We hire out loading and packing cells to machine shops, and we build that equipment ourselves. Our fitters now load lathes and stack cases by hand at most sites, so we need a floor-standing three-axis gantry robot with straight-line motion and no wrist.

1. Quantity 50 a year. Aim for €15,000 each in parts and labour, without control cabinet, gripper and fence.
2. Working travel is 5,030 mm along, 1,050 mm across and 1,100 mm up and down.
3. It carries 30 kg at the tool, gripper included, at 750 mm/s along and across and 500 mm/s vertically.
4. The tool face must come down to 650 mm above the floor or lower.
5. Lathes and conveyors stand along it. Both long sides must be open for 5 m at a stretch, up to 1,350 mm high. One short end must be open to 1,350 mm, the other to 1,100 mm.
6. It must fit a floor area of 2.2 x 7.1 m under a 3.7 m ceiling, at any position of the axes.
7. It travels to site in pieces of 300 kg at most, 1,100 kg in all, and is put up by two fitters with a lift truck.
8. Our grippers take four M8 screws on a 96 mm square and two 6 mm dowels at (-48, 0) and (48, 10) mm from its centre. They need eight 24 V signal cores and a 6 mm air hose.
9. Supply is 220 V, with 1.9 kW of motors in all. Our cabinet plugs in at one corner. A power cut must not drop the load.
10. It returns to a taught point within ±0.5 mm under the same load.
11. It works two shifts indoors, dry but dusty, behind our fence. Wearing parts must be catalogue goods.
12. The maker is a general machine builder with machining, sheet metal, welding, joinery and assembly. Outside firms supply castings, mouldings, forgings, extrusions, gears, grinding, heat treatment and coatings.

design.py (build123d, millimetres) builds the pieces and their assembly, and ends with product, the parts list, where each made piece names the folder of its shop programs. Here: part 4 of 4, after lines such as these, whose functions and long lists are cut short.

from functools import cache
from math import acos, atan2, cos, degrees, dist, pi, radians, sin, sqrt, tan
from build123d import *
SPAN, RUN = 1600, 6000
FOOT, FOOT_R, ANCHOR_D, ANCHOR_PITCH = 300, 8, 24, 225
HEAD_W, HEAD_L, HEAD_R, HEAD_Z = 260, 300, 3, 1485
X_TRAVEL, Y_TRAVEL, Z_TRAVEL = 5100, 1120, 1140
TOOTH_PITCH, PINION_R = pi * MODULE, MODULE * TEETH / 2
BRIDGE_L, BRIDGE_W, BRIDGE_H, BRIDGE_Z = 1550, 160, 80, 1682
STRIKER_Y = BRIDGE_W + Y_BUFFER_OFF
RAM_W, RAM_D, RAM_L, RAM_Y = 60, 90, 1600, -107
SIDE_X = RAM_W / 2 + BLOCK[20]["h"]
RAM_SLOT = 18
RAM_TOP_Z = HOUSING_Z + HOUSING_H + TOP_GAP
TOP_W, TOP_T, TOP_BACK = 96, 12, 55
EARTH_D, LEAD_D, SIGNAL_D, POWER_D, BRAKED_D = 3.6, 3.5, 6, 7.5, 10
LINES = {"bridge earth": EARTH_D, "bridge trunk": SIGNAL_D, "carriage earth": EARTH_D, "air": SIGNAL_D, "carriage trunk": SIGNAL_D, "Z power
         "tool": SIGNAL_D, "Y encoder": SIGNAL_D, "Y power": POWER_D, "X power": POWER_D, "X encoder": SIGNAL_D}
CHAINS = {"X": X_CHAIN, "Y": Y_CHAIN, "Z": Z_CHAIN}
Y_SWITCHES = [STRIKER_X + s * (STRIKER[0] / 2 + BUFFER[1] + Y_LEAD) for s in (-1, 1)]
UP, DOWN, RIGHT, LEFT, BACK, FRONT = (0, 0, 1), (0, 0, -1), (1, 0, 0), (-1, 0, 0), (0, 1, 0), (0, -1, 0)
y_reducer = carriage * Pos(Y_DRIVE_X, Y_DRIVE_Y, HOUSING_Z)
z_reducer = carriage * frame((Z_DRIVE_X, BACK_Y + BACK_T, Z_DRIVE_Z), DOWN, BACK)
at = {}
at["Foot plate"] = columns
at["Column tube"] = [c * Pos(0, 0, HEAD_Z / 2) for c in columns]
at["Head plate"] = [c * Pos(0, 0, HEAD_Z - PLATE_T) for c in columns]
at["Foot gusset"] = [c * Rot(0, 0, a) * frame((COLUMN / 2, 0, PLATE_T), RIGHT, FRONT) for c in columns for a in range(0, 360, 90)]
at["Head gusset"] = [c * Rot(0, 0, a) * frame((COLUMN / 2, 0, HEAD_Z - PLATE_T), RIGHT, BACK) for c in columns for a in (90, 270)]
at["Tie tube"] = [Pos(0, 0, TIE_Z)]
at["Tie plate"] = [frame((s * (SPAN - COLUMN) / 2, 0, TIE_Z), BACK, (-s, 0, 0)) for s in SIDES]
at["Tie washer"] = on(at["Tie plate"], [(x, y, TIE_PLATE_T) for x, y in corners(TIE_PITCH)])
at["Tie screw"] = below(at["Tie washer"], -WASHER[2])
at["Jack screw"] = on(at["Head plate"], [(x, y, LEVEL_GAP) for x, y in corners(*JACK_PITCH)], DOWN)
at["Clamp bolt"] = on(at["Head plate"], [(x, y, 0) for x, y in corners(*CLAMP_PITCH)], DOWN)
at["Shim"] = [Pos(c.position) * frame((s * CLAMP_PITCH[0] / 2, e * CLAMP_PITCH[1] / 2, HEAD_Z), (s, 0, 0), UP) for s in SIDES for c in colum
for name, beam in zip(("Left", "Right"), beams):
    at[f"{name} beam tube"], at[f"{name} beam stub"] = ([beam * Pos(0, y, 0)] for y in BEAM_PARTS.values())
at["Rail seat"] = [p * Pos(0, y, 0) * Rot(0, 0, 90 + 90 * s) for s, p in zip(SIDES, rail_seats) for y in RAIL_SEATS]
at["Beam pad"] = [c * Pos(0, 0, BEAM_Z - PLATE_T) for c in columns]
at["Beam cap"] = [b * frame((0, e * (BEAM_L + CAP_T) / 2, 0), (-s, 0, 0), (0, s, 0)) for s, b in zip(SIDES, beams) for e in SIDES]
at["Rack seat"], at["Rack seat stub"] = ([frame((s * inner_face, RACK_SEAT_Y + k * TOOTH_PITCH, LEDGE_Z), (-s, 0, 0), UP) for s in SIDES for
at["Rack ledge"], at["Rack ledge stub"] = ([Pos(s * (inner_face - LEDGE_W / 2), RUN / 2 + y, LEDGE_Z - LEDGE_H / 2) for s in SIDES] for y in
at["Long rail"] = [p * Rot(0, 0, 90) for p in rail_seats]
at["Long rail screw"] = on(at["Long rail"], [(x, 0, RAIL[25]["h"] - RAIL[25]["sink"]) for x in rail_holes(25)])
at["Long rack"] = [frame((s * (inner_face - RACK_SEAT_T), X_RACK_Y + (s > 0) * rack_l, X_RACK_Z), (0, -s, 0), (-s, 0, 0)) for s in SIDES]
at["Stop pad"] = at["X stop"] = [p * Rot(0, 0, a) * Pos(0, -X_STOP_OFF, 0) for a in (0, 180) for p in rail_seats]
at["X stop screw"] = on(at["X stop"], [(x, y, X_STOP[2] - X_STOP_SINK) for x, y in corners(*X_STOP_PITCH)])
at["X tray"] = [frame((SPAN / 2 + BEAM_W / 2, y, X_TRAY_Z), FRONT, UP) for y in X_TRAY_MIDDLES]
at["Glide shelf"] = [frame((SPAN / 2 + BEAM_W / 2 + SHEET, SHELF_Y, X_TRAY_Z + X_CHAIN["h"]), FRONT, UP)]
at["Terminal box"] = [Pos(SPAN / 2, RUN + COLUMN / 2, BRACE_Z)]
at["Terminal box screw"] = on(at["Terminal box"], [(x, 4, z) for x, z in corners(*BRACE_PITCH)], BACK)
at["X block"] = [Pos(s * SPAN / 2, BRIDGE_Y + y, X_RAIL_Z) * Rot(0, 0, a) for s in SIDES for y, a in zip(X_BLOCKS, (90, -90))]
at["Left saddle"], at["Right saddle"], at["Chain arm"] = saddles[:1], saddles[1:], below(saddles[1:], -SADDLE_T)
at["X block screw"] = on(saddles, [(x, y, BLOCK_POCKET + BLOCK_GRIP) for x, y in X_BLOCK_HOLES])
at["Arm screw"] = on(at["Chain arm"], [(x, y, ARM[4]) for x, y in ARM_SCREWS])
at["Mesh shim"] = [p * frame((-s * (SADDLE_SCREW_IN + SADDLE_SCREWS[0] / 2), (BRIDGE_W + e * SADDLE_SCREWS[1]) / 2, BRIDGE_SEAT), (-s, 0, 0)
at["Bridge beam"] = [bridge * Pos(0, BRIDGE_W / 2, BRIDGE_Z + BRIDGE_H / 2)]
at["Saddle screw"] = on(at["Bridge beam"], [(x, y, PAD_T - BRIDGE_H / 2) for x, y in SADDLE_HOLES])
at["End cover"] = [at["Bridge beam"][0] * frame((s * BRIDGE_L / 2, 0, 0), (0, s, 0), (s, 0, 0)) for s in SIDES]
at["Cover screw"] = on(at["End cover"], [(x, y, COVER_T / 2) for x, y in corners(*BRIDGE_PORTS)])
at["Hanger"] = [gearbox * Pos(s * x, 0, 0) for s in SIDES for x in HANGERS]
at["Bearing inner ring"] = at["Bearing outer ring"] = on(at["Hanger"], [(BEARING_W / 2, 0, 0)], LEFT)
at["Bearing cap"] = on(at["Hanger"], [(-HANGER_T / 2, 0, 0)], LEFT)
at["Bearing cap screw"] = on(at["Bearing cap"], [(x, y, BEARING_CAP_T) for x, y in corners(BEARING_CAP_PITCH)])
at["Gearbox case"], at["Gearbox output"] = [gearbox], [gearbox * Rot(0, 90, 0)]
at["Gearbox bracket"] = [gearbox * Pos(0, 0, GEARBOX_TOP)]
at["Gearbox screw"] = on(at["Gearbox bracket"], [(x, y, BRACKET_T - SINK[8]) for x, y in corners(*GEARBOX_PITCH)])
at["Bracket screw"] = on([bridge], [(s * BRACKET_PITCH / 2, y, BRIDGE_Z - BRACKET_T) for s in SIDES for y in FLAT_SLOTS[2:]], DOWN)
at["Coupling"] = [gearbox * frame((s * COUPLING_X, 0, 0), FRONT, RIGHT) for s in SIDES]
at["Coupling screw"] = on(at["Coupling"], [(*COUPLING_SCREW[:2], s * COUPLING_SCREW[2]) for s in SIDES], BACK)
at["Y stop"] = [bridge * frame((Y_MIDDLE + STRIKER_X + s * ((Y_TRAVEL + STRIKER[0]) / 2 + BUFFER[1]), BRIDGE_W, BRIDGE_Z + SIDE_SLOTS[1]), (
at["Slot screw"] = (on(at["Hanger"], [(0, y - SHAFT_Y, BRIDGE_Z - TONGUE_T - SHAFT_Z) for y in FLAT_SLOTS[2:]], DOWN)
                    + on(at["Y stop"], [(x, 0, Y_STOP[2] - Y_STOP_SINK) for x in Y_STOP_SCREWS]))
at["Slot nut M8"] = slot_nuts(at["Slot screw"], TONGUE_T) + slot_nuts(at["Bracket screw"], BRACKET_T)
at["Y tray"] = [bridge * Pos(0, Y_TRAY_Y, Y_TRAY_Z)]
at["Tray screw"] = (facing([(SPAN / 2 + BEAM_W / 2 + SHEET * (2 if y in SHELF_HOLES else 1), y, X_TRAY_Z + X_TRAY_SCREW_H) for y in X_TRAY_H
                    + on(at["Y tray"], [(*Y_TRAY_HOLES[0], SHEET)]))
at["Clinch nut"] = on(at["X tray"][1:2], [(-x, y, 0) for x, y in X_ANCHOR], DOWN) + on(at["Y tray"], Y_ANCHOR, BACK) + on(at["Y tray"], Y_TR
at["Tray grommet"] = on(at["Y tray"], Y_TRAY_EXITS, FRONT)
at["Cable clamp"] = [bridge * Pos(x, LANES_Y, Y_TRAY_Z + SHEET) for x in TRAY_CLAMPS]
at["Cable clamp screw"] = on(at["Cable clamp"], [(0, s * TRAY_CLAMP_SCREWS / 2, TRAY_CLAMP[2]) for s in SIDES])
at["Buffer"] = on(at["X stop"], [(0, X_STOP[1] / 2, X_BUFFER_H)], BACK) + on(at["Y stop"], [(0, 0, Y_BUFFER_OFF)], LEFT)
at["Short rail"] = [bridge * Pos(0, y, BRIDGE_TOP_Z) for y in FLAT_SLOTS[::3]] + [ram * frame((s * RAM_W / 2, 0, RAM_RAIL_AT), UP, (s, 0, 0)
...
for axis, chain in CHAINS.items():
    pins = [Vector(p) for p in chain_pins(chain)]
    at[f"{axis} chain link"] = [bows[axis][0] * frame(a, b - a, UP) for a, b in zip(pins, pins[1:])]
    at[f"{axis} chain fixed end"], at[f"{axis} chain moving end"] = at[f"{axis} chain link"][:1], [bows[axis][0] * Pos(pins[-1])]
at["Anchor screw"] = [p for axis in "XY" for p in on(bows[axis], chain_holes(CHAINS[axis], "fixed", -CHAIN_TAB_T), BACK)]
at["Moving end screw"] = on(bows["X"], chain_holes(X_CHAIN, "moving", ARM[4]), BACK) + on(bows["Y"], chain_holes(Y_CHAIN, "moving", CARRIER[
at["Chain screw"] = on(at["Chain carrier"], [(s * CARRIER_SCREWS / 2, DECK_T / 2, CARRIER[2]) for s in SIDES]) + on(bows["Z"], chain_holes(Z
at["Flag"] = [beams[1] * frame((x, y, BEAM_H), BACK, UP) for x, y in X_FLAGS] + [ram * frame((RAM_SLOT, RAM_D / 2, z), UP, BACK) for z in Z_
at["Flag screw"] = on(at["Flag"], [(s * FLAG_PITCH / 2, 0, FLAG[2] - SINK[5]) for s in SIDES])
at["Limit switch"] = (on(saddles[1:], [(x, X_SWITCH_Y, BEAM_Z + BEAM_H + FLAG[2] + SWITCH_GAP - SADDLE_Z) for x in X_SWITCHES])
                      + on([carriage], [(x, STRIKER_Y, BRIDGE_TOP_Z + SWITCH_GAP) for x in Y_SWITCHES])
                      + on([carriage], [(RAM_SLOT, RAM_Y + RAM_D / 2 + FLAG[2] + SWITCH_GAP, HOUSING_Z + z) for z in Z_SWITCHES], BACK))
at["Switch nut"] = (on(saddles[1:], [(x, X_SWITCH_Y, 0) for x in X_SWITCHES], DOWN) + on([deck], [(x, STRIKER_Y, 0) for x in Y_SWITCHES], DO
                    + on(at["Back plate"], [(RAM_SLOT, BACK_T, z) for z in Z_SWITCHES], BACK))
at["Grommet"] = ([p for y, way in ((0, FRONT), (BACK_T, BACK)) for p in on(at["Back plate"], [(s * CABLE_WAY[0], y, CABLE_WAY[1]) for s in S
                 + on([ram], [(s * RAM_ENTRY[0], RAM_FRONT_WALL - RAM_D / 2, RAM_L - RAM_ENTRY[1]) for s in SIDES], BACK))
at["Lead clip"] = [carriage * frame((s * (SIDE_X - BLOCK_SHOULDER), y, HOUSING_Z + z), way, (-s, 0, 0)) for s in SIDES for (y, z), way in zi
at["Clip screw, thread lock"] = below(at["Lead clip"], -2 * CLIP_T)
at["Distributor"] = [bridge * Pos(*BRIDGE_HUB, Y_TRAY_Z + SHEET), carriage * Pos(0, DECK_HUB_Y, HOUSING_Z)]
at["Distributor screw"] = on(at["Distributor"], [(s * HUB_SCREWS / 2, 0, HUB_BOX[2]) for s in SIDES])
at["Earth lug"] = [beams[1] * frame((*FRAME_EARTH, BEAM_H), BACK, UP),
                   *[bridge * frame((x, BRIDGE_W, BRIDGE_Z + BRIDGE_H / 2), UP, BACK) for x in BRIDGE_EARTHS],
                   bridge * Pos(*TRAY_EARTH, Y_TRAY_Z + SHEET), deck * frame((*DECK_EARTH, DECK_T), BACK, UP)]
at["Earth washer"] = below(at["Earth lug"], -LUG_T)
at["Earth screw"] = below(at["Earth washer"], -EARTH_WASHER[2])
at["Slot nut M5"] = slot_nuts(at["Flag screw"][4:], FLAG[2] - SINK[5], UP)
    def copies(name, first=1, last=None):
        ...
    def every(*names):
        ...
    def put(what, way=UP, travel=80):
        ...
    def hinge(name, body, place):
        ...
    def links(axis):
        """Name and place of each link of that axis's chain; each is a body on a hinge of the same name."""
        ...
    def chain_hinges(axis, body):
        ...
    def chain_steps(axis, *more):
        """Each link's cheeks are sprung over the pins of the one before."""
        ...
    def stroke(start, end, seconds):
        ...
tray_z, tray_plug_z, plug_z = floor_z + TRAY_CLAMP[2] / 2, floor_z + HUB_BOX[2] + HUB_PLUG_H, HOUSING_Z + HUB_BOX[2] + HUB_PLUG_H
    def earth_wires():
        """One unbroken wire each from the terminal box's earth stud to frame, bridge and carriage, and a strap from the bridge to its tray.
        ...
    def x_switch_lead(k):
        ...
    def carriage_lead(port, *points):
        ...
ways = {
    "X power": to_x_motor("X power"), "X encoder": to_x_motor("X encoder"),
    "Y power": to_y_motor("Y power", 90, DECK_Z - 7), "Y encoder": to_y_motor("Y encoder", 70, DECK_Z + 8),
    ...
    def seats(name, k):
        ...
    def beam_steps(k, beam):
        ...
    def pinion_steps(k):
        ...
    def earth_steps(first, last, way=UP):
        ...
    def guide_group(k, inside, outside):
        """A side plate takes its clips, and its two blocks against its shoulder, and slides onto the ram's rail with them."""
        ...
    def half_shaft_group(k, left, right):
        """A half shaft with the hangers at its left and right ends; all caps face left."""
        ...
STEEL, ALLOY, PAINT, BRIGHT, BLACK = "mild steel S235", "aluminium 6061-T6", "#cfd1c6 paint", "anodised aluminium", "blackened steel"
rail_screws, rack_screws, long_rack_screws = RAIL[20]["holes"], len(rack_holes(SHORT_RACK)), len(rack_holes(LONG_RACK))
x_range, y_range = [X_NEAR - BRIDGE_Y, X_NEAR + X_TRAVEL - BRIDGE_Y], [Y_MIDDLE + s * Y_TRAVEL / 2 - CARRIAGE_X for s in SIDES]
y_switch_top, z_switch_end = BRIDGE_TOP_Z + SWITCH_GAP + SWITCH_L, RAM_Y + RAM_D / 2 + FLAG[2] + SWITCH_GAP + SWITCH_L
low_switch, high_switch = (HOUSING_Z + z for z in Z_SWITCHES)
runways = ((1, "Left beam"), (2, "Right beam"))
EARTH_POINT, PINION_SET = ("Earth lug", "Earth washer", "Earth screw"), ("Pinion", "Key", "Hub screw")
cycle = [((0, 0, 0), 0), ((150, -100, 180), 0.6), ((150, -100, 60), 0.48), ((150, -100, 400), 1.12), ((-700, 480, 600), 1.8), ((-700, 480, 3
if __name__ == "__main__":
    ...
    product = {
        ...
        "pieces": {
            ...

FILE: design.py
            "Motor screw M5": {"bought": "ISO4762 M5x20", "finish": BLACK},
            "Y block screw": {"bought": "ISO4762 M5x16", "finish": BLACK},
            "Striker screw": {"bought": "ISO4762 M8x20", "finish": BLACK},
            "Housing screw": {"bought": "ISO4762 M6x20", "finish": BLACK},
            "Front plate screw": {"bought": "ISO4762 M5x25"},
            "Z block screw": {"bought": "ISO4762 M5x12"},
            "Ram screw": {"bought": "ISO4762 M6x20", "finish": BLACK},
            "Cheek screw": {"bought": "ISO4762 M6x25", "finish": BLACK},
            "Steady screw": {"bought": "ISO4017 M6x70", "finish": "zinc steel"},
            "Moving end screw": {"bought": "ISO4762 M5x12"},
            "Cable clamp screw": {"bought": "ISO4762 M5x30"},
            "Clip screw, thread lock": {"bought": "ISO4762 M4x8"},
            "Anchor screw": {"bought": "ISO7380 M5x12"},  # low heads, for the cables pass over them
            "Chain screw": {"bought": "ISO4762 M5x16"},
            "Flag screw": {"bought": "ISO4762 M5x16", "finish": BLACK},
            "Distributor screw": {"bought": "ISO4762 M5x30"},
            "Cover screw": {"bought": "ISO7380 M6x16", "finish": BLACK},
            "Tray screw": {"bought": "ISO7380 M5x10"},
            "Chain bracket screw": {"bought": "ISO7380 M5x10"},
            "Jack screw": {"bought": "ISO4026 M12x20", "finish": BLACK},
            "Hub screw": {"bought": "ISO4026 M6x6", "finish": BLACK},
            "Dowel": {"bought": "ISO2338 6x20"},
            "Switch nut": {"bought": "ISO4035 M12x1"},
            "Steady nut": {"bought": "ISO4032 M6"},
            "Clinch nut": {"bought": "CLINCH M5"},
        },
        "bodies": {
            "frame": every("Foot plate"),
            "bridge": every("X block", "Left saddle", "Right saddle", "Chain arm", "X block screw", "Arm screw", "Bridge beam", "End cover", "Cover screw", "Hanger", "Bearing outer ring",
                            "Bearing cap", "Bearing cap screw", "Gearbox case", "Gearbox bracket", "Gearbox screw", "Bracket screw", "Y stop", "Slot screw", "Slot nut M8", "Y tray", "X motor",
                            "X chain moving end", "Y chain fixed end", "Saddle screw", "Mesh shim", "Tray grommet", "Cable clamp", "Cable clamp screw")
            + [c for name in ("Short rail", "Rail strip", "Limit switch", "Switch nut", "Distributor screw", "Moving end screw") for c in copies(name, 1, 2)]
            + [c for name in EARTH_POINT for c in copies(name, 2, 4)] + copies("Dowel", 5)
            + ["Short rack-1", "Rack strip-1", "Distributor-1"] + copies("Short rail screw", 1, 2 * rail_screws) + copies("Short rack screw", 1, rack_screws)
            + copies("Tray screw", 13) + copies("Clinch nut", 3) + copies("Anchor screw", 3) + copies("Buffer", 5) + copies("Motor screw M6", 1, 4),

            "carriage": every("Y block", "Carriage plate", "Striker", "Y block screw", "Striker screw", "Back plate", "Front plate", "Side plate", "Housing gusset", "Housing screw",
                              "Front plate screw", "Z block", "Z block screw", "Y reducer flange", "Y reducer ring gear", "Y reducer head", "Z reducer flange", "Z reducer ring gear",
                              "Z reducer adapter", "Reducer screw", "Y motor", "Z motor", "Motor screw M5", "Y chain moving end", "Z chain fixed end",
                              "Chain carrier", "Chain screw", "Steady screw", "Steady nut", "Lead clip", "Clip screw, thread lock")
            + [c for name in ("Limit switch", "Switch nut", "Distributor screw", "Moving end screw") for c in copies(name, 3)] + [f"{name}-5" for name in EARTH_POINT]
            + ["Distributor-2"] + copies("Dowel", 1, 4) + copies("Motor screw M6", 5) + copies("Small buffer", 1, 2) + copies("Grommet", 1, 4),
            "ram": every("Ram", "Top plate", "Tool plate", "Cheek", "Cheek screw", "Ram screw", "Slot nut M5", "Slot nut M6", "Tool socket", "Air fitting", "Chain bracket", "Chain bracket screw", "Z chain moving end")
            + [c for name in ("Short rail", "Rail strip", "Small buffer", "Flag") for c in copies(name, 3)]
            + ["Short rack-2", "Rack strip-2"] + copies("Short rail screw", 2 * rail_screws + 1) + copies("Short rack screw", rack_screws + 1) + copies("Flag screw", 5) + copies("Grommet", 5),
            "cross shaft": every("Gearbox output", "Coupling", "Coupling screw", "Half shaft", "Bearing inner ring", "Pinion spacer")
            + [c for name in PINION_SET for c in copies(name, 1, 2)],
            "Y pinion": ["Y reducer output-1", *[f"{name}-3" for name in PINION_SET]],
            "Z pinion": ["Z reducer output-1", *[f"{name}-4" for name in PINION_SET]],
            "X rotor": every("X rotor", "Gearbox input"),
            "Y rotor": every("Y rotor", "Y reducer input"),
            "Z rotor": every("Z rotor", "Z reducer input"),
            **{name: [copy] for axis in CHAINS for (name, _), copy in zip(links(axis), every(f"{axis} chain link"))},
        },
        "joins": [
            # MIG fillets, stitched along the beams; the beads are left out
            *[[f"{plate}-{k}", f"Column tube-{k}", "weld"] for plate in ("Foot plate", "Head plate") for k in range(1, 5)],
            *[[f"Foot gusset-{k + 1}", f"{to}-{k // 4 + 1}", "weld"] for to in ("Foot plate", "Column tube") for k in range(16)],
            *[[f"Head gusset-{k + 1}", f"{to}-{k // 2 + 1}", "weld"] for to in ("Head plate", "Column tube") for k in range(8)],
            *[[plate, "Tie tube-1", "weld"] for plate in every("Tie plate")],
            *[[strip, f"{beam} tube-1", "weld"] for k, beam in runways for strip in (*seats("Rail seat", k), *seats("Rack seat", k), f"Stop pad-{k}", f"Rack ledge-{k}")],
            *[[strip, f"{beam} stub-1", "weld"] for k, beam in runways for strip in (seats("Rail seat", k)[-1], f"Stop pad-{k + 2}", f"Rack seat stub-{k}", f"Rack ledge stub-{k}")],
            *[[f"{plate}-{n}", f"{beam} {end}-1", "weld"] for k, beam in runways for plate in ("Beam pad", "Beam cap") for n, end in ((2 * k - 1, "tube"), (2 * k, "stub"))],
            # Butt welds, ground flush
            *[[f"{beam} stub-1", f"{beam} tube-1", "weld"] for _, beam in runways],
            # Light presses, each against a shoulder
            *[[f"Bearing inner ring-{k + 1}", f"Half shaft-{k // 2 + 1}", "press"] for k in range(4)],
            *[[pinion, shaft, "press"] for pinion, shaft in zip(every("Pinion"), every("Half shaft", "Y reducer output", "Z reducer output"))],
            *[[nut, "X tray-2", "press"] for nut in copies("Clinch nut", 1, 2)],
            *[[part, "Y tray-1", "press"] for part in copies("Clinch nut", 3) + every("Tray grommet")],
            *[[f"Grommet-{k}", "Back plate-1" if k < 5 else "Ram-1", "press"] for k in range(1, 7)],
            # Each pair of m6 dowels is pressed, half its length deep, into the piece that has two round H7 holes
            *[[f"Dowel-{2 * k + n}", holder, "press"] for k, holder in enumerate(("Back plate-1", "Side plate-1", "Gearbox case-1")) for n in (1, 2)],
            # Keyless, so that the bridge can be squared with both pinions in mesh; on a degreased seat an M8 hub holds over 90 N m
            *[[f"Coupling-{k}", shaft, "clamp"] for k in (1, 2) for shaft in (f"Half shaft-{k}", "Gearbox output-1")],
        ],
        "joints": [
            {"name": "X", "type": "slide", "on": "frame", "moves": "bridge", "at": tuple(at["X block"][0].position), "axis": BACK, "range": x_range},
            {"name": "Y", "type": "slide", "on": "bridge", "moves": "carriage", "at": tuple(at["Y block"][0].position), "axis": RIGHT, "range": y_range},
            {"name": "Z", "type": "slide", "on": "carriage", "moves": "ram", "at": tuple(at["Z block"][0].position), "axis": UP, "range": [0, Z_TRAVEL]},
            hinge("cross shaft", "bridge", at["Gearbox output"][0]), hinge("Y pinion", "carriage", y_reducer), hinge("Z pinion", "carriage", z_reducer),
            hinge("X rotor", "bridge", at["X motor"][0]), hinge("Y rotor", "carriage", at["Y motor"][0]), hinge("Z rotor", "carriage", at["Z motor"][0]),
            *chain_hinges("X", "frame"), *chain_hinges("Y", "bridge"), *chain_hinges("Z", "carriage"),
        ],
        # The last pin of each chain. A chain rolls link by link within its hinges' ranges; the sag of the long X run is left out
        "loops": [{"between": [links(axis)[-1][0], body], "at": tuple(at[f"{axis} chain moving end"][0].position), "axis": tuple(bows[axis][0].z_axis.direction)}
                  for axis, body in zip(CHAINS, ("bridge", "carriage", "ram"))],
        # The buffers are met only if software limit and limit switch both fail; at full speed they give 12, or 14 if the drive still pushes (Z: 7.5, which takes 19 J, or 11).
        "stops": [
            {"joint": "X", "at": x_range[0], "between": ["Left saddle-1", "Buffer-1"]}, {"joint": "X", "at": x_range[1], "between": ["Left saddle-1", "Buffer-3"]},
            {"joint": "Y", "at": y_range[0], "between": ["Striker-1", "Buffer-5"]}, {"joint": "Y", "at": y_range[1], "between": ["Striker-1", "Buffer-6"]},
            {"joint": "Z", "at": 0, "between": ["Top plate-1", "Small buffer-1"]}, {"joint": "Z", "at": Z_TRAVEL, "between": ["Small buffer-3", "Front plate-1"]},
        ],
        "couples": [
            {"follows": "cross shaft", "drive": "X", "ratio": -degrees(1 / PINION_R), "between": ["Pinion-1", "Long rack-1"]},
            {"follows": "Y pinion", "drive": "Y", "ratio": -degrees(1 / PINION_R), "between": ["Pinion-3", "Short rack-1"]},
            {"follows": "Z pinion", "drive": "Z", "ratio": degrees(1 / PINION_R), "between": ["Pinion-4", "Short rack-2"]},
            {"follows": "X rotor", "drive": "cross shaft", "ratio": 10, "between": ["Gearbox input-1", "Gearbox output-1"], "unit": True},
            {"follows": "Y rotor", "drive": "Y pinion", "ratio": 10, "between": ["Y reducer input-1", "Y reducer output-1"], "unit": True},
            {"follows": "Z rotor", "drive": "Z pinion", "ratio": 15, "between": ["Z reducer input-1", "Z reducer output-1"], "unit": True},
        ],
        # Motor torque x ratio x 0.9 over the pinion's 24 mm radius; the servos peak at three times that
        "drives": [
            {"joint": "X", "by": ["X motor-1", "X rotor-1"], "rated": 895, "peak": 2685, "speed": 750, "brake": False},
            {"joint": "Y", "by": ["Y motor-1", "Y rotor-1"], "rated": 475, "peak": 1425, "speed": 750, "brake": False},
            {"joint": "Z", "by": ["Z motor-1", "Z rotor-1"], "rated": 1340, "peak": 4020, "speed": 500, "brake": True},
        ],
        "tools": [{"on": "Tool plate-1", "at": tuple(at["Tool plate"][0].position), "payload_kg": 30}],
        # The cabinet (220 V AC, 3 kVA, with isolator, a breaker for each drive, 24 V fuses, PLC and safety relay) plugs into the terminal box.
        # Racks and pinions lie open, so the robot works inside a fence
        # Stop button and door switch give a category 1 stop: the drives brake at peak torque (within 25 mm and 0.1 s), and after 0.2 s the safety relay closes the Z brake and cuts the drives.
        # If the mains or a drive fails, the Z brake closes at once, and each drive's dynamic-brake relay shorts its motor's windings.
        # What the sinking ram feeds back goes into a braking resistor in the cabinet (50 ohm, 300 W, with a thermal switch); the X and Y drives have theirs built in.
        # Rails: drive outputs 220 V, X and Z 5 A (15 A peak), Y 2.6 A (8 A peak); 24 V DC, 1 A for the brake, 0.2 A for the switches, 2 A for the tool; 5 V, 0.3 A for each encoder.
        # X, Y and Z motor: each its own drive, by a 4 x 0.75 mm2 cable with earth; that of Z has a further pair from the safety relay's brake output.
        # Encoders: each to its drive by a shielded cable. Limit switches: each to an overtravel input of its drive, which brakes at peak torque within 2 ms, by two distributors and their trunks.
        "cables": [
            *[{"d": LINES[line], "finish": "black plastic" if line == "air" else "black rubber", "through": way} for line, way in ways.items()],
            *[{"d": EARTH_D, "finish": "#9db52a plastic", "through": way} for way in earth_wires()],
            *[{"d": LEAD_D, "finish": "black rubber", "through": way} for way in (
                x_switch_lead(0), x_switch_lead(1),
                carriage_lead(2, (Y_SWITCHES[0], STRIKER_Y, y_switch_top), (Y_SWITCHES[0], STRIKER_Y, plug_z + 20)),
                carriage_lead(0, (Y_SWITCHES[1], STRIKER_Y, y_switch_top), (Y_SWITCHES[1], STRIKER_Y, plug_z - 15), (SIDE_X, STRIKER_Y, plug_z + 20)),
                carriage_lead(1, (RAM_SLOT, z_switch_end, low_switch), (RAM_SLOT, 15, low_switch), (RAM_SLOT, 45, plug_z + 20)),
                carriage_lead(3, (RAM_SLOT, z_switch_end, high_switch), (RAM_SLOT, 12, high_switch), (-70, 12, high_switch), (-70, 12, plug_z + 20)))],
        ],
        "order": [
            # All screws but the earth screws take medium thread locker. The tool's two leads come with the ram, and are laid into the Z chain, whose bars open; all cables are drawn through the other chains last, and wired at the box.
            # Weldments and frame. Each column takes its four floor anchors, which are not drawn, before it is let go;
            # their nuts stay just slack until the beams are on, and are retightened before the robot runs
            *[step for k in range(1, 5) for step in (
                {"group": f"column {k}", "steps": [put(f"Foot plate-{k}"), put(f"Column tube-{k}"), put(copies("Foot gusset", 4 * k - 3, 4 * k), UP, HEAD_Z), put(f"Head plate-{k}"),
                                                   put(copies("Head gusset", 2 * k - 1, 2 * k), RIGHT, 200)]}, put(f"@column {k}"))],
            {"group": "tie bar", "steps": [put("Tie tube-1"), put("Tie plate-1", LEFT), put("Tie plate-2", RIGHT)]}, put("@tie bar", FRONT, 250),
            *[step for name in ("Tie washer", "Tie screw") for step in (put(copies(name, 1, 4), RIGHT), put(copies(name, 5), LEFT))], put(every("Jack screw"), DOWN, 40),
            *[step for k, beam in runways for step in beam_steps(k, beam)], put(every("Clamp bolt"), DOWN),
            # The jack screws level the beams, which are set to gauge in the bolts' play; then the gaps are shimmed, and the bolts drawn down on the shims
            put(copies("Shim", 1, 8), LEFT), put(copies("Shim", 9), RIGHT),
            # Rails and racks are pushed against their ground shoulders and screwed down
            put(every("Long rail")), put(every("Long rail screw")), put(every("X block"), FRONT, 3600),
            put("Long rack-1", RIGHT), put("Long rack-2", LEFT),
            put(copies("Long rack screw", 1, long_rack_screws), RIGHT), put(copies("Long rack screw", long_rack_screws + 1), LEFT),
            *[step for k in range(1, 5) for step in ({"group": f"stop {k}", "steps": [put(f"X stop-{k}"), put(f"Buffer-{k}", BACK if k < 3 else FRONT)]}, put(f"@stop {k}"))],
            put(every("X stop screw")), put(copies("Flag", 1, 2)), put(copies("Flag screw", 1, 4)),
            {"group": "middle tray", "steps": [put("X tray-2"), put(copies("Clinch nut", 1, 2), DOWN)]}, put("@middle tray", RIGHT), put(["X tray-1", "X tray-3"], RIGHT), put("Glide shelf-1", UP, 140),
            put(copies("Tray screw", 1, 12), RIGHT, 180), put("Terminal box-1", BACK), put(every("Terminal box screw"), BACK, 120), *earth_steps(1, 1),
            # Each saddle goes onto its blocks by itself, and is pushed against their shoulder
            {"group": "right saddle", "steps": [put("Right saddle-1"), put(copies("Limit switch", 1, 2), DOWN), put(copies("Switch nut", 1, 2), DOWN)]},
            put("@right saddle"), put("Left saddle-1"), put(every("X block screw")),
            # Bridge, built on a bench
            half_shaft_group(1, 2, 1), half_shaft_group(2, 3, 4),
            {"group": "gearbox", "steps": [put(every("Gearbox case", "Gearbox output", "Gearbox input")), put(copies("Dowel", 5)), put("Gearbox bracket-1"), put(every("Gearbox screw")),
                                           put("Coupling-1", LEFT), put("Coupling-2", RIGHT)]},
            {"group": "Y tray", "steps": [put("Y tray-1"), put(copies("Clinch nut", 3, 4), BACK), put(copies("Clinch nut", 5), DOWN), put(every("Tray grommet"), FRONT)]},
            {"group": "bridge", "steps": [
                put("Bridge beam-1"), put(copies("Rail strip", 1, 2) + ["Rack strip-1"] + every("Slot nut M8"), RIGHT, BRIDGE_L + 50),
                put(copies("Short rail", 1, 2) + ["Short rack-1"]), put(copies("Short rail screw", 1, 2 * rail_screws) + copies("Short rack screw", 1, rack_screws)),
                put("@gearbox", DOWN), put(every("Bracket screw"), DOWN), put("@shaft 1", LEFT, 700), put("@shaft 2", RIGHT, 700), put(copies("Slot screw", 1, 8), DOWN, 140)]},
            # On the saddles it is run to and fro and squared, and each end is shimmed to 0.1 of backlash at its pinion's tightest place (checked again once the ram is in);
            # the saddles' screws are then tightened through its top, and the couplings clamped
            put(every("Mesh shim")), put("@bridge", UP, 250), put(every("Saddle screw"), UP, 140), put(every("Coupling screw"), DOWN),
            put(every("X motor", "X rotor"), BACK), put(copies("Motor screw M6", 1, 4), BACK, 180),
            put(every("Y block"), LEFT, 900), put(every("End cover"), UP, 140), put(copies("Cover screw", 1, 4), LEFT), put(copies("Cover screw", 5), RIGHT),
            put("Chain arm-1"), put(every("Arm screw")),
            put(every("Y stop"), BACK, 200), put(copies("Slot screw", 9), BACK), put("Buffer-5", RIGHT), put("Buffer-6", LEFT), *earth_steps(2, 3, BACK),
            put("@Y tray"), put(copies("Tray screw", 13)), put(every("Cable clamp") + ["Distributor-1"]), put(every("Cable clamp screw") + copies("Distributor screw", 1, 2)), *earth_steps(4, 4),
            chain_steps("Y", put("Chain carrier-1", FRONT), put(copies("Moving end screw", 3), FRONT)), put("@Y chain", UP, 140), put(copies("Anchor screw", 3), FRONT),
            # Carriage
            {"group": "housing", "steps": [put("Back plate-1"), put(copies("Dowel", 1, 2), DOWN), put(copies("Grommet", 1, 2), FRONT), put(copies("Grommet", 3, 4), BACK),
                                           put(every("Housing gusset"), BACK), put(copies("Housing screw", 1, 8), FRONT)]},
            {"group": "carriage", "steps": [put("Carriage plate-1"), put("@housing"), put(copies("Housing screw", 15, 21), DOWN), put("Striker-1", DOWN), put(every("Striker screw")),
                                            put(copies("Limit switch", 3, 4), DOWN), put(copies("Switch nut", 3, 4), DOWN), put(copies("Limit switch", 5), BACK), put(copies("Switch nut", 5), BACK)]},
            put("@carriage", UP, 140), put(every("Y block screw")), put(copies("Chain screw", 1, 2), BACK), put("Distributor-2"), put(copies("Distributor screw", 3)), *earth_steps(5, 5),
            {"group": "Y drive", "steps": [put(every("Y reducer flange", "Y reducer ring gear", "Y reducer head", "Y reducer output", "Y reducer input")), *pinion_steps(3)]},
            put("@Y drive"), put(copies("Reducer screw", 1, 4), UP, 160), put(every("Y motor", "Y rotor"), BACK), put(every("Motor screw M5"), BACK, 160),
            # Ram, built lying on a bench with its guides round it. Before the tool plate goes on, lead and hose are drawn through the ram and out of its foot,
            # and joined to socket and fitting there in the open; their slack is pushed back in. Their other ends go through the side plates' clips before the front plate goes on,
            # and through the back plate's grommets as the ram goes in
            guide_group(1, RIGHT, LEFT), guide_group(2, LEFT, RIGHT), {"group": "tool plate", "steps": [put("Tool plate-1"), put(every("Tool socket", "Air fitting"))]},
            {"group": "ram", "steps": [
                put("Ram-1"), {"put": copies("Grommet", 5), "path": [[0, 20, 0], [0, 0, 40]]}, put(copies("Rail strip", 3) + ["Rack strip-2"] + every("Slot nut M5"), UP, RAM_L + 50),
                put("Short rail-3", LEFT), put(copies("Short rail screw", 2 * rail_screws + 1, 3 * rail_screws), LEFT), put("Short rail-4", RIGHT), put(copies("Short rail screw", 3 * rail_screws + 1), RIGHT),
                put(["Short rack-2"] + copies("Flag", 3), BACK), put(copies("Short rack screw", rack_screws + 1) + copies("Flag screw", 5), BACK),
                put("@guide 1", UP, 450), put("@guide 2", UP, 450), put("Front plate-1", FRONT), put(every("Front plate screw"), FRONT),
                put(copies("Small buffer", 1, 2)), put("Top plate-1"), put(copies("Ram screw", 5)),
                put(every("Slot nut M6"), DOWN, 120), put("Cheek-1", FRONT), put(copies("Cheek screw", 1, 4), FRONT), put("Cheek-2", BACK), put(copies("Cheek screw", 5), BACK),
                put(copies("Small buffer", 3)), put("@tool plate", DOWN), put(copies("Ram screw", 1, 4), DOWN)]},
            # It slides into the carriage plate's fork, with its dowels into the back plate's slots. Before the Z motor or reducer comes off again, the ram is let down on its buffers
            put("@ram", FRONT, 250), put(copies("Housing screw", 9, 14), BACK), put(copies("Housing screw", 22), DOWN),
            {"group": "Z drive", "steps": [put(every("Z reducer flange", "Z reducer ring gear", "Z reducer adapter", "Z reducer output", "Z reducer input")), *pinion_steps(4)]},
            {"group": "steady screw", "steps": [put("Steady screw-1"), put("Steady nut-1", RIGHT)]},
            put("@Z drive", BACK, 250), put("@steady screw", LEFT), put(copies("Reducer screw", 5), BACK, 180), put(every("Z motor", "Z rotor"), BACK), put(copies("Motor screw M6", 5), BACK, 220),
            # Chains
            chain_steps("Z"), put("@Z chain", FRONT, 250), put(copies("Chain screw", 3), FRONT, 250), put("Chain bracket-1", FRONT),
            put(copies("Chain bracket screw", 1, 4), FRONT), put("Chain bracket screw-5", LEFT), put("Chain bracket screw-6", RIGHT),
            chain_steps("X"), put("@X chain", FRONT, 3600), put(copies("Anchor screw", 1, 2) + copies("Moving end screw", 1, 2), UP, 200),
        ],
        "show": [step for (start, _), (end, seconds) in zip(cycle, cycle[1:]) for step in stroke(start, end, seconds)],
        "carries": [{"on": ["Tool plate-1"], "newtons": 300}],
        "spec": {"grams": 960000, "size": [SPAN + FOOT, RUN + FOOT, RAM_TOP_Z + TOP_T], "volts": 220, "watts": 1900},
    }
